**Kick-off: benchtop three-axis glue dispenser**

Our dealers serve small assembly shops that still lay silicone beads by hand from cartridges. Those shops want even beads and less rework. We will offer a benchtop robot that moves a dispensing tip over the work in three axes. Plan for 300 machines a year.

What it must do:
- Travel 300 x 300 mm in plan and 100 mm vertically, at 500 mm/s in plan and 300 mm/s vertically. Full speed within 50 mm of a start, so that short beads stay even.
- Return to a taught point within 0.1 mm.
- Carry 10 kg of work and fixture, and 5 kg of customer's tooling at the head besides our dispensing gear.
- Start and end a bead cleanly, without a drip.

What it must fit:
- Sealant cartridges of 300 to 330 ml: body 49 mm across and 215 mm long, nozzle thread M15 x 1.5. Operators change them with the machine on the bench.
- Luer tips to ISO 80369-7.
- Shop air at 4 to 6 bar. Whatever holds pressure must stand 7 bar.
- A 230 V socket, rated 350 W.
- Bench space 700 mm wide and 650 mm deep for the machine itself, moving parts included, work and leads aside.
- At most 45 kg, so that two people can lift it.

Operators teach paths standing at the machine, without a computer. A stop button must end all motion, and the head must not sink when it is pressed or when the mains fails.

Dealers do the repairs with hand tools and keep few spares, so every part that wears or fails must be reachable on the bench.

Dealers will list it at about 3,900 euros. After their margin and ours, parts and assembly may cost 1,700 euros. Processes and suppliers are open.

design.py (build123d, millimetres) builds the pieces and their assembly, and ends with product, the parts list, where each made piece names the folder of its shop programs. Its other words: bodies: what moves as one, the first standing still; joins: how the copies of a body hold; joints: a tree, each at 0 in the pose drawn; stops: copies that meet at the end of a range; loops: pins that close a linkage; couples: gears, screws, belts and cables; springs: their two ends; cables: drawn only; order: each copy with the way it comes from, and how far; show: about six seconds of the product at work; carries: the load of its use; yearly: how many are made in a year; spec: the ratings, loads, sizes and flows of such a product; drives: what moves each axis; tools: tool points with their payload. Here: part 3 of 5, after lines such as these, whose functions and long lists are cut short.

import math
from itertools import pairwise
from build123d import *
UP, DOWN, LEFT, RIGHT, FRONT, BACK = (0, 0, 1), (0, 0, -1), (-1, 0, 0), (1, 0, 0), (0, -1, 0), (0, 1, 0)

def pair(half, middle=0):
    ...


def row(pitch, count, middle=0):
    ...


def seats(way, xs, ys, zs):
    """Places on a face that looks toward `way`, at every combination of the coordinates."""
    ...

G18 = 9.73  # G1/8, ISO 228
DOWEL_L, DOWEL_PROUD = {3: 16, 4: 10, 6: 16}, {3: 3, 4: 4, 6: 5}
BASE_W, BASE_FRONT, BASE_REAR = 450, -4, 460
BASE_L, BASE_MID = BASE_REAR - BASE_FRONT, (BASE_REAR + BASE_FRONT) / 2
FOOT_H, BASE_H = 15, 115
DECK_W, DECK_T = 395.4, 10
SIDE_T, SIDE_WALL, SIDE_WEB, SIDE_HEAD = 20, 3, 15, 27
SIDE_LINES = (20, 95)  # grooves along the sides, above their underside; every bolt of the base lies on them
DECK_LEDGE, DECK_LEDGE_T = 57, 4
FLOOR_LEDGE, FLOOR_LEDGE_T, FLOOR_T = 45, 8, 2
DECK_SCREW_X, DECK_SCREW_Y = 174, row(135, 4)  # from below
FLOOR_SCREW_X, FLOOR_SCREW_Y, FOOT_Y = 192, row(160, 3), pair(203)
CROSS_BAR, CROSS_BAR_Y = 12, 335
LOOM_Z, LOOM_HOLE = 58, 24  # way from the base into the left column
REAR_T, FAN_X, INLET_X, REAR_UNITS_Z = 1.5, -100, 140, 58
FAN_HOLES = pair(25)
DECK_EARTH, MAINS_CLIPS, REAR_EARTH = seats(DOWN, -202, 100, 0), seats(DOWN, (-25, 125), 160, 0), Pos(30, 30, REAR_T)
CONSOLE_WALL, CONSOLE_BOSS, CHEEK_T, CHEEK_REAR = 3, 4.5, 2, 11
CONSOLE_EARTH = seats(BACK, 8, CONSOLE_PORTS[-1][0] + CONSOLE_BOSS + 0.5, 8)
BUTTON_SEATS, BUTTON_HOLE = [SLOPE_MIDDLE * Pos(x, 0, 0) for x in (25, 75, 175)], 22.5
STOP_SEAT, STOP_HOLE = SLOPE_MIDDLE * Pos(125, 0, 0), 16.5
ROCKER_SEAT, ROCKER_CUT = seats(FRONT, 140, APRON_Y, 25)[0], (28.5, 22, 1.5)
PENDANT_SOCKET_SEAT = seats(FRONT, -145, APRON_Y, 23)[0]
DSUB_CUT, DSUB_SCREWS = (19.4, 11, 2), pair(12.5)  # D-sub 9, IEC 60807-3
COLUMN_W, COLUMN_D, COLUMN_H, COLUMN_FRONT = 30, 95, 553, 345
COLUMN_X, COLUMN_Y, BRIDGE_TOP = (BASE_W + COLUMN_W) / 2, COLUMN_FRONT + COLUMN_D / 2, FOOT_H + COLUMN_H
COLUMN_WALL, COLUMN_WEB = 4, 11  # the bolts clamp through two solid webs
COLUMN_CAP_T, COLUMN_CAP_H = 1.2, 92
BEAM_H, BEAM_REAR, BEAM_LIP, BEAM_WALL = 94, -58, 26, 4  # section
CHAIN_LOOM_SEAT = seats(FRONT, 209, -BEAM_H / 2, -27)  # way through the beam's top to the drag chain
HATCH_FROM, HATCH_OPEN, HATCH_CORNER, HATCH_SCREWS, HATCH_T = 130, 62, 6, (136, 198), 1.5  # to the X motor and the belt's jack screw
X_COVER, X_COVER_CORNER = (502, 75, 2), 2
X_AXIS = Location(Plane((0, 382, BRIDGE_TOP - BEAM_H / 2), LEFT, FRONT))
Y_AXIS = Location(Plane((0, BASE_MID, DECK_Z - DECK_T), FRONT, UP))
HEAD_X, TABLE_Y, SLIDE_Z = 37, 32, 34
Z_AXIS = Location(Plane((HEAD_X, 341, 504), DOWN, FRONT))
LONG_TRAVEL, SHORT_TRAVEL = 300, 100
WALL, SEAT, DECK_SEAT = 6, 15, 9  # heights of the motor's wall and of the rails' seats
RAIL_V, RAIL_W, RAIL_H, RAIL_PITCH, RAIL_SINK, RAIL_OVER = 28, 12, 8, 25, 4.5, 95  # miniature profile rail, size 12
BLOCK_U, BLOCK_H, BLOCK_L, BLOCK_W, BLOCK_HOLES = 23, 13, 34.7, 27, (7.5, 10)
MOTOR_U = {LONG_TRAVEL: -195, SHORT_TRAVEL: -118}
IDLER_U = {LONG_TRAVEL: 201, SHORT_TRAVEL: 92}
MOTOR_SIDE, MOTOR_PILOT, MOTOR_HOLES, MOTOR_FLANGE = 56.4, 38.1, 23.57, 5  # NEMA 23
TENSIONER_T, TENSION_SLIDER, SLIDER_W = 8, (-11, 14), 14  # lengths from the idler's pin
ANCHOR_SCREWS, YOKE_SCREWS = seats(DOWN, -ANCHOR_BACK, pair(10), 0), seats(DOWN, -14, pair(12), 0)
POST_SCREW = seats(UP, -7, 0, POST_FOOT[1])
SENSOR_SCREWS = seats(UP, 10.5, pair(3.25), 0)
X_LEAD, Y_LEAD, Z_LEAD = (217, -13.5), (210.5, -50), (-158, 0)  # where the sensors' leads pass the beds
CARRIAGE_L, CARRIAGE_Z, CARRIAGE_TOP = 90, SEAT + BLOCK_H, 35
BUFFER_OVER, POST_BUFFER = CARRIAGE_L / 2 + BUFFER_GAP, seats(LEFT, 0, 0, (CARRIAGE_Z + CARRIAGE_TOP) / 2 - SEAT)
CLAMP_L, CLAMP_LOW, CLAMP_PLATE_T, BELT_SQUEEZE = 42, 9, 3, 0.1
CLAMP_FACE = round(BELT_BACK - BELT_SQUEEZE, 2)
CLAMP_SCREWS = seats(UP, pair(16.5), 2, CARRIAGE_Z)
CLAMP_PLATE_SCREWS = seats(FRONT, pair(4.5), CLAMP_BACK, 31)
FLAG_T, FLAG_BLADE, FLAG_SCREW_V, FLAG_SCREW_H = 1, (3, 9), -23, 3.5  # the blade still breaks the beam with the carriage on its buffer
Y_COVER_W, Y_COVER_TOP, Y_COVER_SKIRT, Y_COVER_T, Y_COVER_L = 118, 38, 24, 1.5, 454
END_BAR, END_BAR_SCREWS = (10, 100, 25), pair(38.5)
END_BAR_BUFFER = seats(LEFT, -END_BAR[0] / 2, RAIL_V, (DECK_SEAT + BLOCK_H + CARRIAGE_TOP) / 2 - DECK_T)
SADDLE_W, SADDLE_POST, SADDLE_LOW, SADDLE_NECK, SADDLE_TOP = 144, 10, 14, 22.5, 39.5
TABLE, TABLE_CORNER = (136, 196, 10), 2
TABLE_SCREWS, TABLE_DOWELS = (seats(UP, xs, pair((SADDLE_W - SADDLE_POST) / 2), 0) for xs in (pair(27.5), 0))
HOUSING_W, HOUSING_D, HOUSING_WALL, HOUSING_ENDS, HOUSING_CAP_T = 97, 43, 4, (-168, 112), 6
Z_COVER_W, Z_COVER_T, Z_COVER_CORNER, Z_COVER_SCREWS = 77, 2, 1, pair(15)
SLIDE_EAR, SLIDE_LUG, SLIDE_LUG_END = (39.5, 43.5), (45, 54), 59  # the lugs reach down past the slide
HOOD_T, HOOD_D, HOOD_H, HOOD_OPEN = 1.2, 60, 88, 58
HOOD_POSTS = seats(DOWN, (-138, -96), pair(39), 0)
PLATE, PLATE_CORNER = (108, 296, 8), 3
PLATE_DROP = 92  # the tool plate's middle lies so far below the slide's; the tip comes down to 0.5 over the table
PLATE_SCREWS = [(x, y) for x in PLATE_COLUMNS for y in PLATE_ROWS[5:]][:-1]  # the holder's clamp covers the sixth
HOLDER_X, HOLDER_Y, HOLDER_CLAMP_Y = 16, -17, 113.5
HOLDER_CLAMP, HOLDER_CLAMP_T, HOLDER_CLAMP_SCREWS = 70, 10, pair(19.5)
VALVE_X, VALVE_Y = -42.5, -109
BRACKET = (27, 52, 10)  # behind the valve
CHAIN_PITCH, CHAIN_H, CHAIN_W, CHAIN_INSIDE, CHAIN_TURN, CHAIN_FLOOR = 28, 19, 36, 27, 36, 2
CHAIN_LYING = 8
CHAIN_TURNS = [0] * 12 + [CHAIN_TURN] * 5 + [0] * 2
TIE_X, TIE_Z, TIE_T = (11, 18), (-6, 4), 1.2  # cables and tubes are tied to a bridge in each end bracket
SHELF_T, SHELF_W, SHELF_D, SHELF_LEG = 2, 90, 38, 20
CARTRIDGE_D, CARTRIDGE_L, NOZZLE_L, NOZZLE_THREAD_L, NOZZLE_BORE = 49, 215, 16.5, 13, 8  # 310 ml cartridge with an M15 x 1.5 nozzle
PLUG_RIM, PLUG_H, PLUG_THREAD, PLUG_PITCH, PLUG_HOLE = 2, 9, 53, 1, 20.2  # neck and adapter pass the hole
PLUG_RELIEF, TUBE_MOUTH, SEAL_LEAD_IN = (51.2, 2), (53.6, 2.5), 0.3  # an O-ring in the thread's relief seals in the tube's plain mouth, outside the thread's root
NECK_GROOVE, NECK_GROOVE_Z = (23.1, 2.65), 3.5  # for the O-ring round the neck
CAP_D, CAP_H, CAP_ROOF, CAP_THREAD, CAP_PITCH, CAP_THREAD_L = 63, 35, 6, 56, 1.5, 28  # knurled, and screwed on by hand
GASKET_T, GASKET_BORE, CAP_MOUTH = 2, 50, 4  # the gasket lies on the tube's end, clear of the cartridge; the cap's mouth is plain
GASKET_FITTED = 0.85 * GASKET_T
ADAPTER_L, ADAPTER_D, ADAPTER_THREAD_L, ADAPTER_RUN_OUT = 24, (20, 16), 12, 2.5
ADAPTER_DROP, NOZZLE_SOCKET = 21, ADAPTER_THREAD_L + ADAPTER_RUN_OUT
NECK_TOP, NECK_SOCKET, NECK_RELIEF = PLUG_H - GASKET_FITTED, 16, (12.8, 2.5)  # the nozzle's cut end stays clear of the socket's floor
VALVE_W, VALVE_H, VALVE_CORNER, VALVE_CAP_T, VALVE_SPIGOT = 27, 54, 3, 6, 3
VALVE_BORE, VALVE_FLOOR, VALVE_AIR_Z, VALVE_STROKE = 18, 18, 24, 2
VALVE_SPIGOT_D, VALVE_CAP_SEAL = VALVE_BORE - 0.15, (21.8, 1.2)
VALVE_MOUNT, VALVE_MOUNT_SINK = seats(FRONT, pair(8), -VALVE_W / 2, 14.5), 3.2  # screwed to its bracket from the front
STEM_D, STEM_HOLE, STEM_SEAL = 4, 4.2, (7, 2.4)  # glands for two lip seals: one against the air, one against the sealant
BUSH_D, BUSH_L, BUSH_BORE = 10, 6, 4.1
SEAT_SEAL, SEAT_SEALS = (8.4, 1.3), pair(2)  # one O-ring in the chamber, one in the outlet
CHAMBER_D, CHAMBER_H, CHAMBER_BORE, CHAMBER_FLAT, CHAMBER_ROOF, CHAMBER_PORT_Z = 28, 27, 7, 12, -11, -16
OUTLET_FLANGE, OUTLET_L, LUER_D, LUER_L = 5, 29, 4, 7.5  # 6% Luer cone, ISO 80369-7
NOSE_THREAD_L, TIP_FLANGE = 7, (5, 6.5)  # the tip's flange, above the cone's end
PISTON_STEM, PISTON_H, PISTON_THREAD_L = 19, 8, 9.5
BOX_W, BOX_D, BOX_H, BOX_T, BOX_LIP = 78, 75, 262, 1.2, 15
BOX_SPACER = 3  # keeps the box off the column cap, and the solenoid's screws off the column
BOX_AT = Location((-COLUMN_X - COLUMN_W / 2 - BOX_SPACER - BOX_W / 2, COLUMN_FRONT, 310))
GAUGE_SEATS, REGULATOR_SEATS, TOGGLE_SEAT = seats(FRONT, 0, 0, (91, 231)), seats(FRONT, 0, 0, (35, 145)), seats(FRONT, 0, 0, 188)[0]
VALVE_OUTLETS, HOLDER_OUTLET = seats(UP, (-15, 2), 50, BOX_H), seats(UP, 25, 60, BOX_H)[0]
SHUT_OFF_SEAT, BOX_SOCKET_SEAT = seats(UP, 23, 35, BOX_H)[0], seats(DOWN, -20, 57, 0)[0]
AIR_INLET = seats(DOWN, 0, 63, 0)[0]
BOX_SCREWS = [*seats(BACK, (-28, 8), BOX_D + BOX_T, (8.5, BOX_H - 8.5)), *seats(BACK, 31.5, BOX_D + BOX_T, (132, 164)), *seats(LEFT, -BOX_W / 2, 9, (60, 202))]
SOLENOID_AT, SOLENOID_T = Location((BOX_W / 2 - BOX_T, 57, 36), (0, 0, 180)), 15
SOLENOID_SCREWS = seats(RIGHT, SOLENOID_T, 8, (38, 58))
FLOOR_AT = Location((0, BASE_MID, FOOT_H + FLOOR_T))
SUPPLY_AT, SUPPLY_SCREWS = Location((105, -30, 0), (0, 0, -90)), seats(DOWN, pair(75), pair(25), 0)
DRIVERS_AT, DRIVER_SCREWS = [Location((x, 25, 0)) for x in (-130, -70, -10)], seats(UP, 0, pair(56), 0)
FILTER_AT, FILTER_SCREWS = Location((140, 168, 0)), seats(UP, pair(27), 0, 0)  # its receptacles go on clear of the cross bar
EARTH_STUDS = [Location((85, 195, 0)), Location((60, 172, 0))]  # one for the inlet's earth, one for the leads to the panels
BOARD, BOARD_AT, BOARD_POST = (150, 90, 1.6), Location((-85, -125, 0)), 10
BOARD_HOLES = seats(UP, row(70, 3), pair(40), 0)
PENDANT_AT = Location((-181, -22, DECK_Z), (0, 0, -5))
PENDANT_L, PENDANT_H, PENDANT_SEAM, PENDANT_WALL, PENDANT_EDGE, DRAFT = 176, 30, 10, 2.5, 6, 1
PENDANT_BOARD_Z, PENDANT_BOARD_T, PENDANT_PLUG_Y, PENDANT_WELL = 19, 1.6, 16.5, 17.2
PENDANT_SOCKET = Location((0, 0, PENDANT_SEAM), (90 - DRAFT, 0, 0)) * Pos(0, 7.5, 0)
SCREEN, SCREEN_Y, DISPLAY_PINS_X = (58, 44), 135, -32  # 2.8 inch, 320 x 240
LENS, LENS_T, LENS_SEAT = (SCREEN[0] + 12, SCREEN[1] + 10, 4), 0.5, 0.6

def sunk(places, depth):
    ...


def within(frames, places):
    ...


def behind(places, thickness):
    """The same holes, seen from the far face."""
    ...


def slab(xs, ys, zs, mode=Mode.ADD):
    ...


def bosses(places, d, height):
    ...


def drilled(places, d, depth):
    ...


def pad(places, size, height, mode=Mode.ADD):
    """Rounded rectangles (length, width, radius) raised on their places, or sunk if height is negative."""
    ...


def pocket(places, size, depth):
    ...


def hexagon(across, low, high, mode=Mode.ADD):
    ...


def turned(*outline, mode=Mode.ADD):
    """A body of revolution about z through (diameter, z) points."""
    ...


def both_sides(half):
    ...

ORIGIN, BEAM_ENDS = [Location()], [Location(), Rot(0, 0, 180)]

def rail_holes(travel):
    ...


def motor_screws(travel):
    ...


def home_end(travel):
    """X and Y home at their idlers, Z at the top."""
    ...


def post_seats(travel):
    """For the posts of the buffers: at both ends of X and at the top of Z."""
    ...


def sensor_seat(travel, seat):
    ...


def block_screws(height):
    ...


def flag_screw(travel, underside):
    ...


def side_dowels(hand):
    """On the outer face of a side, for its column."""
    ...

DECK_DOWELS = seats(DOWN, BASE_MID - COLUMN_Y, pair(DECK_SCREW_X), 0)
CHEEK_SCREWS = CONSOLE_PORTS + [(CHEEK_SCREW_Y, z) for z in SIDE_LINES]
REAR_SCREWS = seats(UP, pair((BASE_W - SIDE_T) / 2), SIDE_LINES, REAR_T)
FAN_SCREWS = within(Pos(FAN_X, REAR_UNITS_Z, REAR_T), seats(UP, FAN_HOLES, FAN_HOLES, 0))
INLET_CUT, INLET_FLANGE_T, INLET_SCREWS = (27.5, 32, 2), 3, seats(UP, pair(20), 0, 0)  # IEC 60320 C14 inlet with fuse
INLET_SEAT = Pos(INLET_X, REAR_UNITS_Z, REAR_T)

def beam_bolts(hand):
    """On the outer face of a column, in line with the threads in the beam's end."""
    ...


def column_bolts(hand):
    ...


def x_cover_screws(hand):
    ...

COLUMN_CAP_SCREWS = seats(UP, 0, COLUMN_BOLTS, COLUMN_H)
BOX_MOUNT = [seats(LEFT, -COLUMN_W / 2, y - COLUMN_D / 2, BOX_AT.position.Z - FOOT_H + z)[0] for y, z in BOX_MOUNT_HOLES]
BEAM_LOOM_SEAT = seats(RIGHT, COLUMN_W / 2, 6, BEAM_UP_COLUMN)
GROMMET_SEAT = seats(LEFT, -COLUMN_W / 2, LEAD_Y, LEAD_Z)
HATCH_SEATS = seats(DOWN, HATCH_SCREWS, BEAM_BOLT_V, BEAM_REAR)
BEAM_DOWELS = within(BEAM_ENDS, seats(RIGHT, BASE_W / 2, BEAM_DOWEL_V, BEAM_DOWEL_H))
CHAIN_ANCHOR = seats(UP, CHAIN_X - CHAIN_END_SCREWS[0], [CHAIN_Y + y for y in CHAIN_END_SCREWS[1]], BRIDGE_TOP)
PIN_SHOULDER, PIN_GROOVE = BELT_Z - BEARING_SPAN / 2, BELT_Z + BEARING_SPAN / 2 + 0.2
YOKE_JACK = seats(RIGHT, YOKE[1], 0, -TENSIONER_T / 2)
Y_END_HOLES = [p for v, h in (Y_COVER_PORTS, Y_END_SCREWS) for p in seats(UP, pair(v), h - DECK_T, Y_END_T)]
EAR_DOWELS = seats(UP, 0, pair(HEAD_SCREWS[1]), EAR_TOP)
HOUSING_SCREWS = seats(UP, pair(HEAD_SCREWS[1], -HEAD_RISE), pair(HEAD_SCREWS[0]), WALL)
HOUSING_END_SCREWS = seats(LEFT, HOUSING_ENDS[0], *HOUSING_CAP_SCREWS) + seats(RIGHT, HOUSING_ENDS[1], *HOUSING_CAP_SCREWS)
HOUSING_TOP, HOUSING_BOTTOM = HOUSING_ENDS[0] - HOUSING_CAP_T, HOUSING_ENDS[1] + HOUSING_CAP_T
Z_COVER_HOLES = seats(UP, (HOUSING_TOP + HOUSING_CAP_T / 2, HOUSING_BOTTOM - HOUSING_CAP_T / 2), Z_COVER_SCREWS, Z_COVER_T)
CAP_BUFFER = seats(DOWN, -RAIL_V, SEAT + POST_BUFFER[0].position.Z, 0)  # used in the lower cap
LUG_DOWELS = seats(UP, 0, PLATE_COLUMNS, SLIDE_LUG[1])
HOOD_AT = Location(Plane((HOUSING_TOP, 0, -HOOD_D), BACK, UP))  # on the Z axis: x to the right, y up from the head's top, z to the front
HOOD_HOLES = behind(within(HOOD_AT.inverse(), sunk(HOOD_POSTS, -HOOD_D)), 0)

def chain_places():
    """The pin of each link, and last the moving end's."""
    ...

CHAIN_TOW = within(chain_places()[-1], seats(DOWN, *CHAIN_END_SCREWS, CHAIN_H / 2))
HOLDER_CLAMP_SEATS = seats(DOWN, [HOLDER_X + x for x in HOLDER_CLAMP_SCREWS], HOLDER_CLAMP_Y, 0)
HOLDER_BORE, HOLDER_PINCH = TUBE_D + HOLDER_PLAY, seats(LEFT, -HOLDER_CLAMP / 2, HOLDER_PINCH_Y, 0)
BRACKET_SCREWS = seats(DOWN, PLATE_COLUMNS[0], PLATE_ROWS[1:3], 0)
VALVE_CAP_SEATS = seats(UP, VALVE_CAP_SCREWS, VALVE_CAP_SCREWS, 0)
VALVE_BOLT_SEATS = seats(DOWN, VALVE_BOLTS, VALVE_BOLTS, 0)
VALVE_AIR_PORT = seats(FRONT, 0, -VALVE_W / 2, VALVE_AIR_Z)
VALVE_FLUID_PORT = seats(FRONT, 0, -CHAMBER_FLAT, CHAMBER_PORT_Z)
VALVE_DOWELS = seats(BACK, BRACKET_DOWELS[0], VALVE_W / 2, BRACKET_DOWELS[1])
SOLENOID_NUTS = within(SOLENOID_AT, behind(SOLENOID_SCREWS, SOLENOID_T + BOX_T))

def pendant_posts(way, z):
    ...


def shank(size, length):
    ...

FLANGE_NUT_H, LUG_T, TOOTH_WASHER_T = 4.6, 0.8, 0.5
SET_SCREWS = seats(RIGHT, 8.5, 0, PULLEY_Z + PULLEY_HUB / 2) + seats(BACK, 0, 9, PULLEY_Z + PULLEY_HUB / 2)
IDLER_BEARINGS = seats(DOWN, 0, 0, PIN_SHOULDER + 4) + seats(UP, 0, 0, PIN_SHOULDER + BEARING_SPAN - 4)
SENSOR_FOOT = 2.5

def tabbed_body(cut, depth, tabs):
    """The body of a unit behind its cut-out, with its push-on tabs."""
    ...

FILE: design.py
def make_rocker_housing():
    end = ROCKER_CUT[0] / 2
    with BuildPart() as housing:
        pad(ORIGIN, (31, 25, 1), 2.2)
        tabbed_body(ROCKER_CUT, 17, [(x, y) for x in (0, 10) for y in pair(5.5)])
        with BuildSketch(Plane.XZ) as barbs:
            Polygon((end - 0.2, -CONSOLE_WALL), (end - 0.2, -CONSOLE_WALL - 8), (end + 0.5, -CONSOLE_WALL), align=None)
            mirror(about=Plane.YZ)
        extrude(barbs.sketch, amount=5, both=True)
        pocket([Pos(0, 0, 2.2)], (22, 16, 1), 5)
        drilled(seats(BACK, 0, 10, 0), 2, 20)
    return housing.part


def make_rocker():
    with BuildPart() as rocker:
        with BuildSketch(Plane.XZ):
            Polygon((-10.3, -2.8), (10.3, -2.8), (10.3, 6), (0, 3), (-10.3, 2.6), align=None)
        extrude(amount=7.9, both=True)
        bosses(seats(BACK, 0, -10, 0), 2, 20)
    return rocker.part


def make_push_button():
    with BuildPart() as button:
        turned((0, 2.3), (16.4, 2.3), (16.4, 1), (17, 1), (17, 2), (22, 2), (25, 0.6), (25, 0), (22, 0), (22, -16), (18, -16), (18, -30), (0, -30))
        for x in pair(4.75):
            slab(pair(0.3, x), pair(1.4), (-37, -30))
    return button.part


def make_stop_body():
    with BuildPart() as body:
        turned((0, 9), (11, 9), (11, 5), (20, 5), (20, 0), (16, 0), (16, -10), (15, -10), (15, -28), (0, -28))
        for x in pair(4):
            for y in pair(2.4):
                slab(pair(0.3, x), pair(1.4, y), (-34, -28))
    return body.part


def make_stop_head():
    with BuildPart() as head:
        turned((0, 9), (17, 9), (20, 13), (30, 14), (30, 23), (0, 23))
        fillet(head.edges().filter_by(GeomType.CIRCLE).sort_by(Axis.Z)[-1], 5)
    return head.part


def make_toggle_switch():
    with BuildPart() as switch:
        slab(pair(14.5), pair(8.75), (-20 - BOX_T, -BOX_T))
        turned((0, -BOX_T), (12, -BOX_T), (12, 10), (0, 10))
        with Locations(Location((0, 0, 8), (0, -9, 0))):
            Cone(2, 3, 19, align=(Align.CENTER, Align.CENTER, Align.MIN))
        for x in (-9.5, 0):
            slab(pair(0.4, x), pair(3.15), (-29, -20))
    return switch.part


FAN_T = 25


def make_fan_frame():
    with BuildPart() as frame:
        pad(ORIGIN, (60, 60, 4), FAN_T)
        drilled(seats(DOWN, 0, 0, 0), 57, FAN_T)
        slab(pair(29), pair(1.5), (0, 3))
        slab(pair(1.5), pair(29), (0, 3))
        bosses(ORIGIN, 31, 4)
        drilled(seats(DOWN, FAN_HOLES, FAN_HOLES, 0), 4.3, FAN_T)
    return frame.part


def make_fan_rotor():
    with BuildPart() as rotor:
        bosses([Pos(0, 0, 4)], 31, 20)
        with Locations(*[Rot(0, 0, 360 * k / 7) * Location((20, 0, 14), (50, 0, 0)) for k in range(7)]):
            Box(14, 18, 1)
    return rotor.part


LUG_END = (17, 0, 2.6)


def make_earth_lug():
    with BuildPart() as lug:
        turned((4.3, 0), (8, 0), (8, LUG_T), (4.3, LUG_T))
        slab((3, 9), pair(2), (0, LUG_T))
        bosses(seats(LEFT, *LUG_END), 5, 9)
    return lug.part


CLIP_D = 5  # diameter of the cable or bundle that it holds
CLIP_W = 10  # width of the band
CLIP_T = 1.2  # thickness of the band
CLIP_BEND = 1  # inner radius of the upper leg's bend
CLIP_HOLE = 4.4  # screw hole
CLIP_HX = 10.5  # from the cable's axis to the screw
CLIP_END = 15.5  # from the cable's axis to the legs' end


def make_clip_band():
    r, b = CLIP_D / 2 + CLIP_T / 2, CLIP_BEND + CLIP_T / 2  # to the middle of the band: the loop, the upper leg's bend
    zl, zu = r + CLIP_T / 2, 1.5 * CLIP_T + 0.2
    fall = math.asin((zl - zu - b) / (r + b))
    xb = (r + b) * math.cos(fall)
    deg = math.degrees(fall)
    with BuildPart() as band:
        with BuildLine(Plane.XZ) as path:
            Line((CLIP_END, CLIP_T / 2), (0, CLIP_T / 2))
            CenterArc((0, zl), r, -90, -270 - deg)
            CenterArc((xb, zu + b), b, 180 - deg, 90 + deg)
            Line((xb, zu), (CLIP_END, zu))
        with BuildSketch(Plane(origin=(CLIP_END, 0, CLIP_T / 2), x_dir=(0, 1, 0), z_dir=(-1, 0, 0))):
            Rectangle(CLIP_W, CLIP_T)
        sweep(path=path.line)
        with Locations((CLIP_HX, 0)):
            Cylinder(CLIP_HOLE / 2, 10, mode=Mode.SUBTRACT)
        fillet(band.edges().filter_by(Axis.Z).group_by(Axis.X)[-1], 0.4 * CLIP_W)  # the legs' rounded ends
    return band.part


DSUB_POST = 7


def make_dsub_socket():
    posts = seats(UP, DSUB_SCREWS, 0, 0)
    with BuildPart() as socket:
        pad(ORIGIN, (30.8, 12.5, 1), 1)
        pad([Pos(0, 0, -7)], (18.8, 10.4, 2), 7)
        pad(ORIGIN, (16.4, 8, 2), DSUB_POST)
        bosses(posts, 5, DSUB_POST)
        drilled(sunk(posts, -DSUB_POST), 3, DSUB_POST)
    return socket.part


def make_dsub_plug():
    posts = seats(DOWN, DSUB_SCREWS, 0, 1)
    with BuildPart() as plug:
        with BuildSketch(Plane.XZ):
            Polygon(*both_sides([(16.5, 1), (16.5, 22), (8.5, 22), (8.5, 34), (5.5, 40)]), align=None)
        extrude(amount=7.5, both=True)
        fillet(plug.edges().filter_by(Axis.Z), 3)
        turned((0, 40), (10.5, 40), (8, 52), (0, 52))
        pocket(seats(DOWN, 0, 0, 1), (16.6, 8.2, 2), DSUB_POST - 0.8)
        drilled(posts, 5.6, DSUB_POST - 1)
        drilled(posts, 3.2, 22)
    return plug.part


def make_thumb_screw():
    with BuildPart() as screw:
        turned((0, 18), (5.5, 18), (6.5, 17), (6.5, 8), (5, 7), (5, 0), *shank(3, 18))
    return screw.part


def make_round_socket():
    with BuildPart() as socket:
        turned((0, -11), (9, -11), (9, -7), (12, -7), (12, 0), (15, 0), (15, 1.5), (12, 1.5), (12, 7), (0, 7))
    return socket.part


def make_round_plug():
    with BuildPart() as plug:
        turned((12, 2), (15, 2), (15, 11), (12, 12), (12, 21), (13.5, 21), (13.5, 27), (7, 29), (0, 29), (0, 7), (12, 7))
    return plug.part


def make_display():
    with BuildPart() as display:
        bosses(seats(UP, pair(31.5), pair(22), 0), 4, 2)
        slab(pair(1.25, DISPLAY_PINS_X), pair(10), (0.2, 2))
        slab(pair(34.5), pair(25), (2, 6.5))
        pad([Pos(0, 0, 6.5)], (*SCREEN, 1), 2.1)
    return display.part


# ---- Bought air and fluid parts

def make_gauge_case():
    with BuildPart() as case:
        turned((0, 4), (1.5, 4), (1.5, 1), (38, 1), (39, 6), (43, 6), (46, 3), (46, 0), (40, 0), (40, -12), (38, -12), (38, -24), (10, -24), (10, -34), (4, -34), (4, -26), (0, -26))
    return case.part


def make_gauge_dial():
    with BuildPart() as dial:
        turned((2, 1), (38, 1), (38, 3), (2, 3))
        pocket([Rot(0, 0, a) * Pos(0, 15.5, 3) for a in row(27, 11)], (0.7, 4, 0.2), 0.3)
    return dial.part


def make_gauge_pointer():
    with BuildPart() as pointer:
        with BuildSketch(Plane.XY.offset(3)):
            Polygon((-1, -5), (1, -5), (0.3, 15), (-0.3, 15), align=None, rotation=135)
            Circle(2)
            Circle(0.75, mode=Mode.SUBTRACT)
        extrude(amount=0.8)
    return pointer.part


SUPPLY_PORTS, OUTPUT_PORTS = (seats(DOWN, x, pair(10), -44) for x in (-10, 10))  # the supply passes through; outlet and gauge


def make_regulator():
    with BuildPart() as regulator:
        pad([Pos(0, 0, -36)], (40, 40, 5), 36 - BOX_T)
        turned((0, -BOX_T), (30, -BOX_T), (30, 10), (26, 11), (26, 19), (29, 19), (28, 40), (24, 44), (14, 44), (14, 43), (0, 43))
        drilled([Rot(0, 0, 30 * k) * Pos(15, 0, 44) for k in range(12)], 3, 21)
        bosses(sunk(SUPPLY_PORTS + OUTPUT_PORTS, 8), 11, 8)
        drilled(SUPPLY_PORTS, 6, 8)
        drilled(OUTPUT_PORTS, 4, 8)
    return regulator.part


def make_blanking_plug():
    with BuildPart() as plug:
        turned((0, 5), (8, 5), (8, 0), *shank(6, 8))
    return plug.part


def make_ring_nut(bore, outside, height):
    with BuildPart() as nut:
        turned((bore, 0), (outside, 0), (outside, height - 1), (outside - 2, height), (bore, height))
        drilled([Rot(0, 0, 30 * k) * Pos(outside / 2 + 0.7, 0, height) for k in range(12)], 3, height)
    return nut.part


SOLENOID_OUTLETS, SOLENOID_INLET = seats(UP, 21, pair(6.5), 84), seats(DOWN, 21, -6.5, 40)


def make_solenoid_valve():
    with BuildPart() as valve:
        slab((0, SOLENOID_T), pair(13.5), (32, 86))
        slab((1, SOLENOID_T), pair(11), (0, 32))
        slab((SOLENOID_T, 21), pair(10), (68, 76))
        slab((SOLENOID_T, 21), pair(3.5, -6.5), (48, 56))
        bosses(sunk(SOLENOID_OUTLETS + SOLENOID_INLET, 18), 9.5, 18)
        drilled(SOLENOID_OUTLETS + SOLENOID_INLET, 4, 12)
        bosses(seats(BACK, SOLENOID_T / 2, 13.5, (44, 68)), 8, 7)  # silencers
        drilled(SOLENOID_SCREWS, 3.3, SOLENOID_T)
    return valve.part


SHUT_OFF_PORTS = seats(DOWN, pair(5), 0, -34)


def make_shut_off_valve():
    with BuildPart() as valve:
        pad([Pos(0, 0, -26)], (20, 16, 2), 26 - BOX_T)
        turned((0, -BOX_T), (12, -BOX_T), (12, 8), (5, 8), (5, 20), (0, 20))
        bosses(sunk(SHUT_OFF_PORTS, 8), 9, 8)
        drilled(SHUT_OFF_PORTS, 4, 8)
    return valve.part


def make_shut_off_knob():
    with BuildPart() as knob:
        turned((5, 9), (13, 9), (13, 19), (22, 22), (22, 25), (17, 27), (0, 27), (0, 20), (5, 20))
    return knob.part


def make_bulkhead(size, tube, inner_tube):
    with BuildPart() as union:
        turned((0, -16), (size - 2, -16), (size - 2, -11), (size, -11), (size, 10), (size - 3, 10), (size - 3, 12), (size - 1, 12), (size - 1, 13.5), (0, 13.5))
        hexagon(size + 2, 0, 5)
        drilled(seats(UP, 0, 0, 13.5), tube, 13.5)
        drilled(ORIGIN, inner_tube, 16)
    return union.part


def make_fitting(size, thread_l, across, height, tube):
    with BuildPart() as fitting:
        turned((0, -thread_l), (size, -thread_l), (size, 0), (across - 1, 0), (across - 1, height - 3), (tube + 2, height - 3), (tube + 2, height - 1.2),
               (across - 1.5, height - 1.2), (across - 1.5, height), (0, height))
        hexagon(across, 0, height / 2)
        drilled(seats(UP, 0, 0, height), tube, height - 2)
        drilled(seats(UP, 0, 0, height), 0.55 * size, height + thread_l)
    return fitting.part


def make_elbow(size, thread_l, across, height, reach, tube):
    with BuildPart() as elbow:
        turned((0, -thread_l), (size, -thread_l), (size, 0), (across - 1, 0), (across - 1, height + across / 2), (0, height + across / 2))
        fillet(elbow.edges().filter_by(GeomType.CIRCLE).sort_by(Axis.Z)[-1], across / 3)
        hexagon(across, 0, 4)
        bosses(seats(RIGHT, 0, 0, height), across - 3, reach)
        bosses(seats(RIGHT, across / 2 + 1, 0, height), across, reach - across / 2 - 3)
        drilled(seats(RIGHT, reach, 0, height), tube, reach - 5)
        drilled(seats(RIGHT, reach, 0, height), 0.5 * size, reach)
        drilled(seats(DOWN, 0, 0, -thread_l), 0.55 * size, height + thread_l + 0.3 * size)
    return elbow.part


def make_cartridge():
    tip, thread_end = PLUG_H - NOZZLE_L, PLUG_H - NOZZLE_THREAD_L
    with BuildPart() as cartridge:
        turned((NOZZLE_BORE, tip), (11, tip), (12, thread_end), (15, thread_end), (15, PLUG_H), (CARTRIDGE_D, PLUG_H), (CARTRIDGE_D, PLUG_H + CARTRIDGE_L),
               (46, PLUG_H + CARTRIDGE_L), (46, CARTRIDGE_L - 15), (0, CARTRIDGE_L - 15), (0, PLUG_H + 2), (NOZZLE_BORE, PLUG_H + 2))
    return cartridge.part


LUER_END, TIP_Z = -CHAMBER_H - OUTLET_L - LUER_L, -83


def make_dispensing_tip():
    socket, (low, high) = LUER_D - 0.08, (LUER_END + z for z in TIP_FLANGE)
    with BuildPart() as tip:
        turned((socket + 0.06 * TIP_FLANGE[1], high), (7.8, high), (7.8, low), (6.2, low), (5.6, LUER_END - 1), (1.6, TIP_Z), (0.8, TIP_Z), (socket, LUER_END))
    return tip.part


# ---- Where each copy sits, in the order of assembly

PLACES, BODIES, JOINS = {}, {"frame": []}, []


def point(place, x=0, y=0, z=0):
    return [round(v, 3) for v in (place * Pos(x, y, z)).position]


def heading(place, way=UP):
    return [round(v, 5) + 0.0 for v in (place * Pos(*way)).position - place.position]


def fit(name, places, body="frame"):
    """Enters copies of a piece, and gives their names."""
    known, places = PLACES.setdefault(name, []), places if isinstance(places, list) else [places]
    names = [f"{name}-{len(known) + k + 1}" for k in range(len(places))]
    known += places
    BODIES.setdefault(body, []).extend(names)
    return names


def bring(copies, way, travel):
    return [{"put": copies, "from": list(way), "travel": travel}]


def put(name, places, body="frame", way=None, travel=60):
    """Steps that bring copies in from `way`, or else each along its own axis."""
    steps = {}
    for copy, place in zip(fit(name, places, body), places if isinstance(places, list) else [places]):
        steps.setdefault(tuple(way or heading(place)), []).append(copy)
    return [step for direction, copies in steps.items() for step in bring(copies, direction, travel)]


def screws(kind, size, length, places, body="frame"):
    return put(f"{kind} screw M{size}x{length}", places, body, travel=length + 2)


def aside(name, steps, way, travel):
    """A group that is built on the bench and then fitted."""
    return [{"group": name, "steps": [{"put": steps[0]["put"]}, *steps[1:]]}, *bring(["@" + name], way, travel)]


def newest(name, count=1):
    return [f"{name}-{k + 1}" for k in range(len(PLACES[name]))][-count:]


def join(how, firsts, seconds):
    JOINS.extend([a, b, how] for a, b in zip(firsts, seconds * len(firsts)))


def dowelled(name, place, d, places, body="frame"):
    """Steps that press dowels into a piece on the bench."""
    steps = put(name, place, body) + put(f"Dowel {d}x{DOWEL_L[d]}", within(place, sunk(places, DOWEL_L[d] - DOWEL_PROUD[d])), body, travel=DOWEL_L[d])
    join("press", newest(f"Dowel {d}x{DOWEL_L[d]}", len(places)), newest(name))
    return steps


AXES = {  # frame, travel, height of the rails' seat, place of the carriage, fixed body, moving body
    "Y": (Y_AXIS, LONG_TRAVEL, DECK_SEAT, -TABLE_Y, "frame", "table"),
    "X": (X_AXIS, LONG_TRAVEL, SEAT, -HEAD_X, "frame", "head"),
    "Z": (Z_AXIS, SHORT_TRAVEL, SEAT, -SLIDE_Z, "head", "slide"),
}

def build_axis(axis, carriage, dowels):
    frame, travel, seat, u, fixed, moving = AXES[axis]
    out, rear = heading(frame), heading(frame, DOWN)
    motor, idler, car = frame * Pos(MOTOR_U[travel], 0, 0), frame * Pos(IDLER_U[travel], 0, 0), frame * Pos(u, 0, 0)
    rotor, wheel = f"{axis} rotor", f"{axis} idler"
    steps = []
    for k, v in enumerate(pair(RAIL_V)):
        steps += bring(fit(f"{axis} rail", frame * Pos(0, v, seat), fixed) + fit(f"{axis} guide block", within(car, seats(UP, pair(BLOCK_U), v, seat)), moving), out, 60)
    hidden = [hole for hole in rail_holes(travel) if abs(hole - u) < CARRIAGE_L / 2 + 4]
    for holes in ([hole for hole in rail_holes(travel) if hole not in hidden], hidden):
        steps += screws("Cap", 3, 10, within(frame, seats(UP, holes, pair(RAIL_V), seat + RAIL_H - RAIL_SINK)), fixed)
    to_the_end, gap = travel / 2 - u, math.floor(2 * BLOCK_U - BLOCK_L)
    steps[-1]["aside"] = {block: heading(frame, (to_the_end + closing, 0, 0)) for block, closing in zip(newest(f"{axis} guide block", 4), (gap, 0, gap, 0))}
    if seat == SEAT:
        posts = within(frame, post_seats(travel))
        steps += put("Buffer post", posts, fixed) + screws("Cap", 4, 14, within(posts, POST_SCREW), fixed)
        steps += put("Buffer", within(posts, POST_BUFFER), fixed, travel=8)
    steps += put("Home sensor", frame * sensor_seat(travel, seat), fixed)
    steps += screws("Cap", 3, 8, within(frame * sensor_seat(travel, seat), sunk(SENSOR_SCREWS, -SENSOR_FOOT)), fixed)
    steps += aside(f"{axis} motor with pulley", [
        *bring(fit(f"{axis} motor", motor * Rot(0, 0, -90 * (axis == "Z")), fixed) + fit(f"{axis} motor shaft", motor, rotor), rear, 60),
        *put("Drive pulley", motor, rotor),
        *put("Set screw", within(motor, SET_SCREWS), rotor, travel=8)], rear, 100)
    steps += screws("Cap", 4, 12, within(frame, sunk(motor_screws(travel), -MOTOR_FLANGE)), fixed)
    steps += put("Idler pin", idler, fixed) + put("Tension slider", idler, fixed, rear, 80)
    steps += put("Nut M5", within(idler, seats(DOWN, 0, 0, -TENSIONER_T)), fixed, travel=12)
    bearings = put("Idler pulley", idler, wheel)
    bearings += put("Idler spacer", idler * Pos(0, 0, PIN_SHOULDER + 4), fixed)
    for place in within(idler, IDLER_BEARINGS):
        bearings += bring(fit("Idler bearing outer ring", place, wheel) + fit("Idler bearing inner ring", place, fixed), heading(place), 15)
    join("press", newest("Idler bearing outer ring", 2), newest("Idler pulley"))
    steps += aside(f"{axis} idler with bearings", bearings, out, 60)
    steps += put("Circlip", idler * Pos(0, 0, PIN_GROOVE + 0.05), fixed, out, 10)
    if axis == "X":
        jack = within(idler, seats(LEFT, TENSION_SLIDER[0] - 25, 0, -TENSIONER_T / 2))
        steps += aside("X tensioner", put("Tension anchor", idler, fixed) + screws("Cap", 4, 25, jack, fixed), rear, 80)
        steps += screws("Cap", 4, 14, within(idler, sunk(ANCHOR_SCREWS, -TENSIONER_T)), fixed)
    else:
        steps += put("Tension yoke", idler, fixed, rear, 80) + screws("Cap", 4, 14, within(idler, sunk(YOKE_SCREWS, -TENSIONER_T)), fixed)
        steps += screws("Cap", 4, 20, within(idler, YOKE_JACK), fixed)
    # The belt is slipped over both pulleys with the idler slack, then tensioned; its clamp is closed in the open, before the carriage goes on
    steps += [{"put": fit(f"{axis} belt", frame, fixed), "in_place": "wound"}]
    steps += put("Belt clamp", car, moving) + put("Clamp plate", within(car, seats(FRONT, 0, CLAMP_FACE + CLAMP_PLATE_T, 0)), moving, out)
    steps += screws("Button", 3, 16, within(car, CLAMP_PLATE_SCREWS), moving)
    steps += aside(f"{axis} carriage with flag", [
        *dowelled(carriage, car, 4, dowels, moving),
        *put("Home flag", car * home_end(travel) * Pos(CARRIAGE_L / 2, FLAG_SCREW_V, seat + BLOCK_H + FLAG_SCREW_H), moving, heading(car * home_end(travel), RIGHT)),
        *screws("Button", 3, 6, within(car, sunk(flag_screw(travel, seat + BLOCK_H), -FLAG_T)), moving)], out, 80)
    steps += screws("Cap", 3, 6, within(car, block_screws(seat + BLOCK_H + 3)), moving)
    return steps + screws("Cap", 4, 10, within(car, sunk(CLAMP_SCREWS, CARRIAGE_Z - CARRIAGE_TOP + 4.5)), moving)


def on_panel(name, nut, places, thickness, inside=False):
    """A unit in a round hole, and its nut on the panel's other side."""
    if inside:
        steps = [step for p in places for step in put(name, p, way=heading(p, DOWN), travel=46)]
        return steps + put(nut, places)
    return put(name, places) + put(nut, behind(places, thickness), travel=38)


def earth_stud(place, thickness, turns):
    """A screw through a steel sheet. A serrated nut bites into the sheet, and a second one clamps the terminals."""
    steps = screws("Button", 4, 16, behind([place], thickness)) + put("Flange nut", place, travel=20)
    for k, turn in enumerate(turns):
        steps += put("Earth terminal", place * Pos(0, 0, FLANGE_NUT_H + k * LUG_T) * Rot(0, 0, turn), travel=20)
    return steps + put("Flange nut", place * Pos(0, 0, FLANGE_NUT_H + len(turns) * LUG_T), travel=20)


def earth_screw(places):
    """A terminal on aluminium, over a toothed washer that cuts through the anodising."""
    return [*put("Toothed washer", places, travel=20), *put("Earth terminal", sunk(places, -TOOTH_WASHER_T), travel=20),
            *screws("Button", 4, 6, sunk(places, -TOOTH_WASHER_T - LUG_T))]


# The screws, set screws and nuts of the three axes, the head and the tool plate go in with medium-strength thread locker
BASE_AT = Pos(0, 0, FOOT_H)
HANDS = ((-1, LEFT), (1, RIGHT))
ORDER = dowelled("Left side", Pos(-BASE_W / 2, BASE_MID, FOOT_H), 6, side_dowels(-1))
ORDER[0] = {"put": ORDER[0]["put"]}
ORDER += put("Cross bar", [Pos(0, CROSS_BAR_Y, FOOT_H + z) for z in SIDE_LINES], way=RIGHT)
ORDER += aside("right side", dowelled("Right side", Pos(BASE_W / 2, BASE_MID, FOOT_H), 6, side_dowels(1)), RIGHT, 60)
ORDER += screws("Button", 6, 30, [BASE_AT * p for hand, out in HANDS for p in seats(out, hand * BASE_W / 2, CROSS_BAR_Y, SIDE_LINES)])
FEET_AT = within(FLOOR_AT, seats(DOWN, pair(FLOOR_SCREW_X), FOOT_Y, 0))
ORDER += put("Foot washer", FEET_AT, travel=20) + put("Foot", sunk(FEET_AT, -FLOOR_T), travel=20)
ORDER += aside("deck", dowelled("Deck", Y_AXIS, 4, DECK_DOWELS), UP, 60)
ORDER += screws("Cap", 4, 10, within(Y_AXIS, seats(DOWN, DECK_SCREW_Y, pair(DECK_SCREW_X), -DECK_LEDGE_T)))
ORDER += earth_screw(within(Y_AXIS, DECK_EARTH))
ORDER += put("Cable clip", [Y_AXIS * p * Rot(0, 0, -90) * Pos(-CLIP_HX, 0, 0) for p in MAINS_CLIPS])
ORDER += screws("Button", 4, 8, within(Y_AXIS, sunk(MAINS_CLIPS, -2 * CLIP_T - 0.2)))

# Y axis
TABLE_AT = Y_AXIS * Pos(-TABLE_Y, 0, SADDLE_TOP)
END_BARS_AT = [Y_AXIS * end * Pos((Y_COVER_L - END_BAR[0]) / 2, 0, DECK_T) for end in BEAM_ENDS]
END_PLATES_AT = within([Y_AXIS * end for end in BEAM_ENDS], seats(RIGHT, Y_COVER_L / 2, 0, DECK_T))
ORDER += put("Deck grommet", Y_AXIS * Pos(*Y_LEAD, DECK_T)) + build_axis("Y", "Saddle", sunk(TABLE_DOWELS, -SADDLE_TOP))
ORDER += put("Y end bar", END_BARS_AT) + screws("Cap", 4, 20, within(END_BARS_AT, seats(DOWN, 0, END_BAR_SCREWS, -DECK_T)))
ORDER += put("Table buffer", within(END_BARS_AT, END_BAR_BUFFER), travel=8)
ORDER += put("Y end plate", END_PLATES_AT) + screws("Button", 3, 10, within(END_PLATES_AT, Y_END_HOLES[2:]))
ORDER += put("Y cover", Y_AXIS) + screws("Button", 3, 10, within(END_PLATES_AT, Y_END_HOLES[:2]))
ORDER += put("Table", TABLE_AT, "table") + screws("Cap", 4, 16, within(TABLE_AT, sunk(TABLE_SCREWS, 4.5 - TABLE[2])), "table")


def dsub(place, thickness):
    return put("D-sub socket", place) + screws("Button", 3, 6, within(place, seats(DOWN, DSUB_SCREWS, 0, -thickness)))


# Console
STOP_AT, ROCKER_AT, SOCKET_AT = within(BASE_AT, [STOP_SEAT, ROCKER_SEAT, PENDANT_SOCKET_SEAT])
ORDER += aside("console", [
    *put("Console", BASE_AT),
    *earth_screw(within(BASE_AT, CONSOLE_EARTH)),
    *dsub(SOCKET_AT, CONSOLE_WALL),
    *on_panel("Push button", "Push button nut", within(BASE_AT, BUTTON_SEATS), CONSOLE_WALL),
    *bring(fit("Emergency stop", STOP_AT) + fit("Emergency stop head", STOP_AT), heading(STOP_AT), 60),
    *put("Emergency stop nut", behind([STOP_AT], CONSOLE_WALL), travel=38),
    *bring(fit("Power switch", ROCKER_AT) + fit("Power switch rocker", ROCKER_AT), FRONT, 40)], FRONT, 60)
ORDER += put("Cheek", seats(RIGHT, -BASE_W / 2 - CHEEK_T, 0, FOOT_H), way=LEFT) + put("Cheek", seats(RIGHT, BASE_W / 2, 0, FOOT_H))
ORDER += screws("Button", 4, 12, [BASE_AT * seats(out, hand * (BASE_W / 2 + CHEEK_T), y, z)[0] for hand, out in HANDS for y, z in CHEEK_SCREWS])
join("snap", ["Power switch-1"], ["Console-1"])

# Bridge and X axis
COLUMNS_AT = {hand: Pos(hand * COLUMN_X, COLUMN_Y, FOOT_H) for hand in (-1, 1)}
for (hand, out), name in zip(HANDS, ("Left column", "Right column")):  # the beam is pushed into the left column, and the right column over base and beam
    ORDER += put(name, COLUMNS_AT[hand], way=out) + screws("Button", 6, 45, within(COLUMNS_AT[hand], column_bolts(hand)))
    if hand < 0:
        ORDER += aside("beam", dowelled("Beam", X_AXIS, 4, BEAM_DOWELS), RIGHT, 20)
    ORDER += screws("Cap", 5, 16, within(COLUMNS_AT[hand], sunk(beam_bolts(hand), COLUMN_W - COLUMN_WALL)))
for name, x in (("Joint loom grommet", SIDE_WALL), ("Base loom grommet", SIDE_T)):
    ORDER += put(name, seats(RIGHT, x - BASE_W / 2, COLUMN_Y, FOOT_H + LOOM_Z), travel=40)
ORDER += put("Beam loom grommet", within(COLUMNS_AT[-1], BEAM_LOOM_SEAT) + within(X_AXIS, CHAIN_LOOM_SEAT), travel=20)
ORDER += put("Column cap", [Pos(hand * COLUMN_X, COLUMN_Y, BRIDGE_TOP) * Rot(0, 0, 90 - 90 * hand) for hand in (-1, 1)], travel=100)
ORDER += screws("Button", 4, 10, within(list(COLUMNS_AT.values()), sunk(COLUMN_CAP_SCREWS, -COLUMN_CAP_T)))
ORDER += put("Column grommet", within(COLUMNS_AT[-1], GROMMET_SEAT))
ORDER += put("Bed grommet", X_AXIS * Pos(*X_LEAD, WALL)) + build_axis("X", "X carriage", EAR_DOWELS)
ORDER += put("Beam hatch", [X_AXIS * end * Pos(HATCH_SCREWS[0], 0, BEAM_REAR) for end in BEAM_ENDS], way=BACK)
ORDER += screws("Button", 3, 8, within(X_AXIS, within(BEAM_ENDS, sunk(HATCH_SEATS, -HATCH_T))))
ORDER += put("X cover", seats(FRONT, 0, COLUMN_FRONT, X_AXIS.position.Z))
ORDER += screws("Button", 3, 8, [COLUMNS_AT[hand] * p for hand in (-1, 1) for p in sunk(x_cover_screws(hand), -X_COVER[2])])

# Head and Z axis
HOOD, Z_COVER_AT = Z_AXIS * HOOD_AT, Z_AXIS * Pos(0, 0, HOUSING_D - Z_COVER_T)
ORDER += put("Z housing", Z_AXIS, "head") + screws("Cap", 4, 16, within(Z_AXIS, HOUSING_SCREWS), "head")
ORDER += put("Bed grommet", Z_AXIS * Pos(*Z_LEAD, WALL), "head") + build_axis("Z", "Z slide", LUG_DOWELS)
UPPER_CAP_AT, LOWER_CAP_AT = within(Z_AXIS, seats(RIGHT, (HOUSING_TOP, HOUSING_ENDS[1]), 0, 0))
ORDER += put("Z end cap", UPPER_CAP_AT, "head", UP)
ORDER += aside("lower cap", put("Z end cap", LOWER_CAP_AT, "head") + put("Buffer", within(LOWER_CAP_AT, CAP_BUFFER), "head", travel=8), DOWN, 60)
ORDER += screws("Button", 4, 12, within(Z_AXIS, sunk(HOUSING_END_SCREWS, -HOUSING_CAP_T)), "head")
ORDER += put("Z cover", Z_COVER_AT, "head") + screws("Button", 3, 8, within(Z_COVER_AT, Z_COVER_HOLES), "head")
ORDER += put("Cover standoff", within(Z_AXIS, HOOD_POSTS), "head", travel=10)
ORDER += put("Z motor cover", HOOD, "head", UP, 110)
ORDER += aside("chain bracket", put("Chain bracket", HOOD, "head") + put("Clinch nut", behind(CHAIN_TOW, SHELF_T), "head", travel=25), BACK, 60)
join("press", newest("Clinch nut", 2), ["Chain bracket-1"])
ORDER += screws("Button", 4, 10, within(HOOD, behind(HOOD_HOLES[:2], HOOD_T + SHELF_T) + behind(HOOD_HOLES[2:], HOOD_T)), "head")
ORDER += put("Cover grommet", within(HOOD, seats(UP, 0, HOUSING_TOP - Z_LEAD[0], 0)), "head", BACK, 10)

# Valve, tool plate and cartridge holder
PLATE_AT = seats(FRONT, HEAD_X, Z_AXIS.position.Y - SLIDE_LUG[1], Z_AXIS.position.Z + SLIDE_Z - PLATE_DROP)[0]
VALVE_AT = Pos(*point(PLATE_AT, VALVE_X, VALVE_Y, PLATE[2] + BRACKET[2] + VALVE_W / 2))
HOLDER_AT = Pos(*point(PLATE_AT, HOLDER_X, HOLDER_Y, PLATE[2] + HOLDER_CLAMP / 2))
HOLDER_CLAMP_AT = HOLDER_AT * Pos(0, 0, HOLDER_CLAMP_Y - HOLDER_Y)
GASKET_AT = HOLDER_AT * Pos(0, 0, PLUG_H + CARTRIDGE_L)
CAP_AT, ADAPTER_AT = GASKET_AT * Pos(0, 0, GASKET_FITTED), HOLDER_AT * Pos(0, 0, -ADAPTER_DROP)
PISTON_AT, SEAT_AT = VALVE_AT * Pos(0, 0, VALVE_FLOOR + VALVE_STROKE), VALVE_AT * Pos(0, 0, -CHAMBER_H)
AIR_ELBOW_AT, FLUID_ELBOW_AT = VALVE_AT * VALVE_AIR_PORT[0] * Rot(0, 0, 90), VALVE_AT * VALVE_FLUID_PORT[0]
AIR_ELBOW, FLUID_ELBOW = (5, 3.5, 10, 10, 15, 4), (G18, 6, 15, 14, 22, 8)  # thread, its length, body, height, reach, tube
VALVE_FITTING, CAP_FITTING, HOSE_FITTING = (5, 4, 11, 15, 4), (G18, 5.5, 17, 13, 6), (G18, 6, 15, 14, 8)  # thread, its length, hexagon, height, tube
VALVE = [
    *put("Valve cylinder", VALVE_AT, "slide"),
    *put("Stem seal", VALVE_AT * Pos(0, 0, (BUSH_L + STEM_SEAL[1]) / 2), "slide", DOWN),
    *put("Valve bush", VALVE_AT, "slide", DOWN),
    *put("Stem seal", within(VALVE_AT, seats(DOWN, 0, 0, -(BUSH_L + STEM_SEAL[1]) / 2)), "slide"),
    *put("Valve chamber", VALVE_AT, "slide", DOWN),
    *aside("seat", [*put("Valve seat", SEAT_AT, "slide"), *put("Seat O-ring", within(SEAT_AT, seats(DOWN, 0, 0, SEAT_SEALS[0]) + seats(UP, 0, 0, SEAT_SEALS[1])), "slide")], DOWN, 20),
    *put("Valve spool", VALVE_AT, "spool", DOWN, 70),
    *put("Valve spring", VALVE_AT * Pos(0, 0, VALVE_FLOOR), "slide"),
    *aside("piston", put("Valve piston", PISTON_AT, "spool") + put("Piston O-ring", PISTON_AT * Pos(0, 0, PISTON_STEM + PISTON_H / 2), "spool"), UP, 50),
    *put("Valve outlet", SEAT_AT, "slide", DOWN),
    *screws("Cap", 3, 40, within(VALVE_AT, sunk(VALVE_BOLT_SEATS, -CHAMBER_H - OUTLET_FLANGE)), "slide"),
    *put("Cap O-ring", VALVE_AT * Pos(0, 0, VALVE_H - VALVE_CAP_SEAL[1] / 2), "slide"),
    *put("Valve cap", VALVE_AT * Pos(0, 0, VALVE_H), "slide"),
    *screws("Cap", 3, 8, within(VALVE_AT, sunk(VALVE_CAP_SEATS, 3.2 - VALVE_H - VALVE_CAP_T)), "slide"),
    *put("Valve air fitting", VALVE_AT * Pos(0, 0, VALVE_H + VALVE_CAP_T), "slide"),
    *put("Valve air elbow", AIR_ELBOW_AT, "slide"),
    *put("Sealant elbow", FLUID_ELBOW_AT, "slide")]
ORDER += aside("tool plate", [
    *put("Tool plate", PLATE_AT, "slide"),
    *put("Holder clamp", HOLDER_CLAMP_AT, "slide", FRONT),
    *screws("Cap", 4, 16, within(PLATE_AT, HOLDER_CLAMP_SEATS), "slide"),
    *aside("valve bracket", dowelled("Valve bracket", VALVE_AT, 3, sunk(VALVE_DOWELS, -BRACKET[2]), "slide"), FRONT, 30),
    *screws("Cap", 5, 16, within(PLATE_AT, BRACKET_SCREWS), "slide")], FRONT, 40)
ORDER += screws("Cap", 5, 10, [PLATE_AT * Pos(x, y, PLATE[2] - 5) for x, y in PLATE_SCREWS], "slide")
ORDER += aside("valve", VALVE, FRONT, 30) + screws("Cap", 3, 30, within(VALVE_AT, sunk(VALVE_MOUNT, VALVE_MOUNT_SINK)), "slide")
ORDER += aside("holder", [
    *put("Holder plug", HOLDER_AT, "slide"),
    *put("Neck O-ring", HOLDER_AT * Pos(0, 0, NECK_GROOVE_Z), "slide"),
    *put("Plug O-ring", HOLDER_AT * Pos(0, 0, PLUG_RIM + PLUG_RELIEF[1] / 2), "slide"),
    *put("Holder tube", HOLDER_AT * Pos(0, 0, PLUG_RIM), "slide")], UP, 150)
ORDER += screws("Cap", 4, 20, within(HOLDER_CLAMP_AT, HOLDER_PINCH), "slide")
ORDER += aside("cartridge", [
    *put("Cartridge", HOLDER_AT, "slide"),
    *put("Nozzle gasket", HOLDER_AT * Pos(0, 0, PLUG_H - GASKET_T), "slide", DOWN, 20),
    *put("Outlet neck", HOLDER_AT * Pos(0, 0, NECK_TOP), "slide", DOWN, 20),
    *put("Outlet adapter", ADAPTER_AT, "slide", DOWN, 20),
    *put("Hose fitting", within(ADAPTER_AT, seats(DOWN, 0, 0, -ADAPTER_L)), "slide", travel=15)], UP, 300)
ORDER += aside("holder cap", put("Holder cap", CAP_AT, "slide") + put("Holder gasket", GASKET_AT, "slide", DOWN), UP, 60) + put("Cap air fitting", CAP_AT * Pos(0, 0, CAP_ROOF), "slide")
ORDER += put("Dispensing tip", VALVE_AT, "slide", DOWN, 15) + put("Tip nut", VALVE_AT * Pos(0, 0, LUER_END + TIP_FLANGE[0]), "slide", DOWN, 40)
join("clamp", ["Holder clamp-1"], ["Holder tube-1"])
join("press", ["Dispensing tip-1"], ["Valve outlet-1"])

# Regulator box
BOX_SPACERS = within(COLUMNS_AT[-1], BOX_MOUNT)
PANEL = put("Regulator panel", BOX_AT) + put("Clinch nut", within(BOX_AT, behind(BOX_SCREWS, 2 * BOX_T) + SOLENOID_NUTS), travel=10)
join("press", newest("Clinch nut", len(BOX_SCREWS + SOLENOID_NUTS)), ["Regulator panel-1"])
PANEL += on_panel("Bulkhead union 4", "Panel nut M10", within(BOX_AT, VALVE_OUTLETS), BOX_T)
PANEL += on_panel("Bulkhead reducer", "Panel nut M12", [BOX_AT * HOLDER_OUTLET], BOX_T)
PANEL += on_panel("Solenoid socket", "Panel nut M12", [BOX_AT * BOX_SOCKET_SEAT], BOX_T)
PANEL += on_panel("Shut-off valve", "Panel nut M12", [BOX_AT * SHUT_OFF_SEAT], BOX_T, inside=True) + put("Shut-off knob", BOX_AT * SHUT_OFF_SEAT)
for place in within(BOX_AT, GAUGE_SEATS):
    PANEL[1:1] = bring(fit("Gauge", place) + fit("Gauge dial", place) + fit("Gauge pointer", place), FRONT, 50) + put("Gauge nut", behind([place], BOX_T), travel=40)
    join("press", newest("Gauge pointer"), newest("Gauge"))  # on its arbor, by the gauge's maker
PANEL += on_panel("Toggle switch", "Panel nut M12", [BOX_AT * TOGGLE_SEAT], BOX_T, inside=True)
PANEL += on_panel("Regulator", "Regulator nut", within(BOX_AT, REGULATOR_SEATS), BOX_T, inside=True)
PANEL += put("Blanking plug", BOX_AT * REGULATOR_SEATS[0] * SUPPLY_PORTS[0], travel=15)
join("press", ["Blanking plug-1"], ["Regulator-1"])  # the port's collet grips it
PANEL += on_panel("Bulkhead union 6", "Panel nut M12", [BOX_AT * AIR_INLET], BOX_T)
PANEL += put("Solenoid valve", BOX_AT * SOLENOID_AT, way=BACK) + screws("Cap", 3, 18, within(BOX_AT * SOLENOID_AT, SOLENOID_SCREWS))
# The panel is plumbed, wired and tried on the bench, open at the left and the back
ORDER += put("Box spacer", BOX_SPACERS) + aside("regulator panel", PANEL, LEFT, 90) + screws("Button", 4, 8, sunk(BOX_SPACERS, -BOX_SPACER - BOX_T))
ORDER += put("Regulator cover", BOX_AT, way=LEFT, travel=90) + screws("Button", 3, 6, within(BOX_AT, BOX_SCREWS))
ORDER += put("Solenoid plug", BOX_AT * BOX_SOCKET_SEAT)

# Drag chain
CHAIN_PINS = chain_places()
CHAIN_BODIES = ["frame"] * CHAIN_LYING + [f"link {k}" for k in range(CHAIN_LYING, len(CHAIN_TURNS))] + ["head"]
CHAIN = fit("Drag chain fixed end", CHAIN_PINS[0] * Pos(-CHAIN_PITCH, 0, 0))
CHAIN += [fit("Drag chain link", place, body)[0] for place, body in zip(CHAIN_PINS[:-1], CHAIN_BODIES)]
# The chain comes with its links snapped together, and is laid in as one
ORDER += [{"put": [link], "in_place": "threaded"} for link in CHAIN + fit("Drag chain moving end", CHAIN_PINS[-1], "head")]
ORDER += screws("Button", 3, 8, sunk(CHAIN_ANCHOR, -CHAIN_FLOOR)) + screws("Button", 3, 6, sunk(CHAIN_TOW, -CHAIN_FLOOR), "head")
for end, place, body in (("fixed", CHAIN_PINS[0] * Pos(TIE_X[0] - CHAIN_PITCH, 0, 0), "frame"), ("moving", CHAIN_PINS[-1] * Pos(TIE_X[1], 0, 0) * Rot(180, 0, 0), "head")):
    ORDER += [{"put": fit("Cable tie", place, body), "in_place": "tied"}]
    join("tie", newest("Cable tie"), [f"Drag chain {end} end-1"])

# Electrics, bottom plate and rear panel
BOARD_POSTS = within(FLOOR_AT * BOARD_AT, BOARD_HOLES)
ORDER += aside("electrics", [
    *put("Bottom plate", FLOOR_AT),
    *bring(fit("Power supply", FLOOR_AT * SUPPLY_AT) + fit("Power supply terminals", FLOOR_AT * SUPPLY_AT), UP, 60),
    *screws("Button", 4, 6, within(FLOOR_AT * SUPPLY_AT, sunk(SUPPLY_SCREWS, -FLOOR_T))),
    *put("Stepper driver", within(FLOOR_AT, DRIVERS_AT)),
    *put("Mains filter", FLOOR_AT * FILTER_AT),
    *screws("Button", 4, 10, within(FLOOR_AT, behind(within(DRIVERS_AT, DRIVER_SCREWS) + within(FILTER_AT, FILTER_SCREWS), FLOOR_T))),
    *put("Flange nut", within(FLOOR_AT, within(DRIVERS_AT, sunk(DRIVER_SCREWS, -3)) + within(FILTER_AT, sunk(FILTER_SCREWS, -1))), travel=80),
    *earth_stud(FLOOR_AT * EARTH_STUDS[0], FLOOR_T, [0]),
    *earth_stud(FLOOR_AT * EARTH_STUDS[1], FLOOR_T, [0, -90, 90]),
    *put("Board standoff", BOARD_POSTS),
    *screws("Button", 3, 6, behind(BOARD_POSTS, FLOOR_T)),
    *put("Motion board", FLOOR_AT * BOARD_AT * Pos(0, 0, BOARD_POST)),
    *screws("Button", 3, 6, sunk(BOARD_POSTS, -BOARD_POST - BOARD[2]))], DOWN, 100)
ORDER += screws("Button", 4, 10, within(FLOOR_AT, seats(DOWN, pair(FLOOR_SCREW_X), FLOOR_SCREW_Y, -FLOOR_T)))
REAR_AT = seats(FRONT, 0, BASE_REAR + REAR_T, FOOT_H)[0]
FAN_AT, INLET_AT = REAR_AT * Pos(FAN_X, REAR_UNITS_Z, REAR_T), REAR_AT * Pos(INLET_X, REAR_UNITS_Z, 0) * Rot(0, 180, 0)
ORDER += aside("rear panel", [
    *put("Rear panel", REAR_AT),
    *put("Clinch nut", within(REAR_AT * INLET_SEAT, INLET_SCREWS), travel=10),
    *bring(fit("Fan", FAN_AT) + fit("Fan rotor", FAN_AT), FRONT, 30),
    *screws("Button", 4, 35, within(REAR_AT, behind(FAN_SCREWS, REAR_T))),
    *put("Flange nut", within(REAR_AT, sunk(FAN_SCREWS, -FAN_T))),
    *earth_stud(REAR_AT * REAR_EARTH, REAR_T, [0]),
    *put("Mains inlet", INLET_AT),
    *put("Inlet screw", within(INLET_AT, sunk(INLET_SCREWS, -INLET_FLANGE_T)), travel=12)], BACK, 60)
ORDER += screws("Button", 4, 10, within(REAR_AT, behind(REAR_SCREWS, REAR_T)))
join("solder", ["Power supply terminals-1"], ["Power supply-1"])  # to its board, by the supply's maker
join("press", newest("Clinch nut", 2), ["Rear panel-1"])

# Pendant and its lead
ON_BOARD = PENDANT_AT * Pos(0, 0, PENDANT_BOARD_Z + PENDANT_BOARD_T)

ORDER += aside("pendant", [
    *put("Pendant back", PENDANT_AT),
    *aside("pendant board", put("Pendant board", PENDANT_AT * Pos(0, 0, PENDANT_BOARD_Z)) + put("Display", ON_BOARD * Pos(0, SCREEN_Y, 0), travel=20), UP, 20),
    *aside("pendant front", [
        *put("Pendant front", PENDANT_AT),
        *put("Pendant lens", PENDANT_AT * Pos(0, SCREEN_Y, PENDANT_H - LENS_SEAT), travel=10),
        *put("Pendant keypad", PENDANT_AT, way=DOWN, travel=30),
        *dsub(PENDANT_AT * PENDANT_SOCKET, PENDANT_WALL)], UP, 40),
    *put("Pendant screw", within(PENDANT_AT, pendant_posts(DOWN, PENDANT_WELL)), travel=30)], UP, 40)
PLUGS_AT = [SOCKET_AT, PENDANT_AT * PENDANT_SOCKET]
ORDER += put("D-sub plug", PLUGS_AT) + put("Plug thumb screw", within(PLUGS_AT, seats(UP, DSUB_SCREWS, 0, 22)), travel=20)
join("solder", ["Display-1"], ["Pendant board-1"])
join("glue", ["Pendant lens-1"], ["Pendant front-1"])
join("rests", ["Pendant back-1"], ["Deck-1"])


# ---- Cables and tubes

CABLES = []
CLEAR_TUBE, INLET_TAB_Y = "#e4e0de plastic", point(INLET_AT, z=-28)[1]


def unit(vector):
    return [round(v, 4) for v in Vector(vector).normalized()]
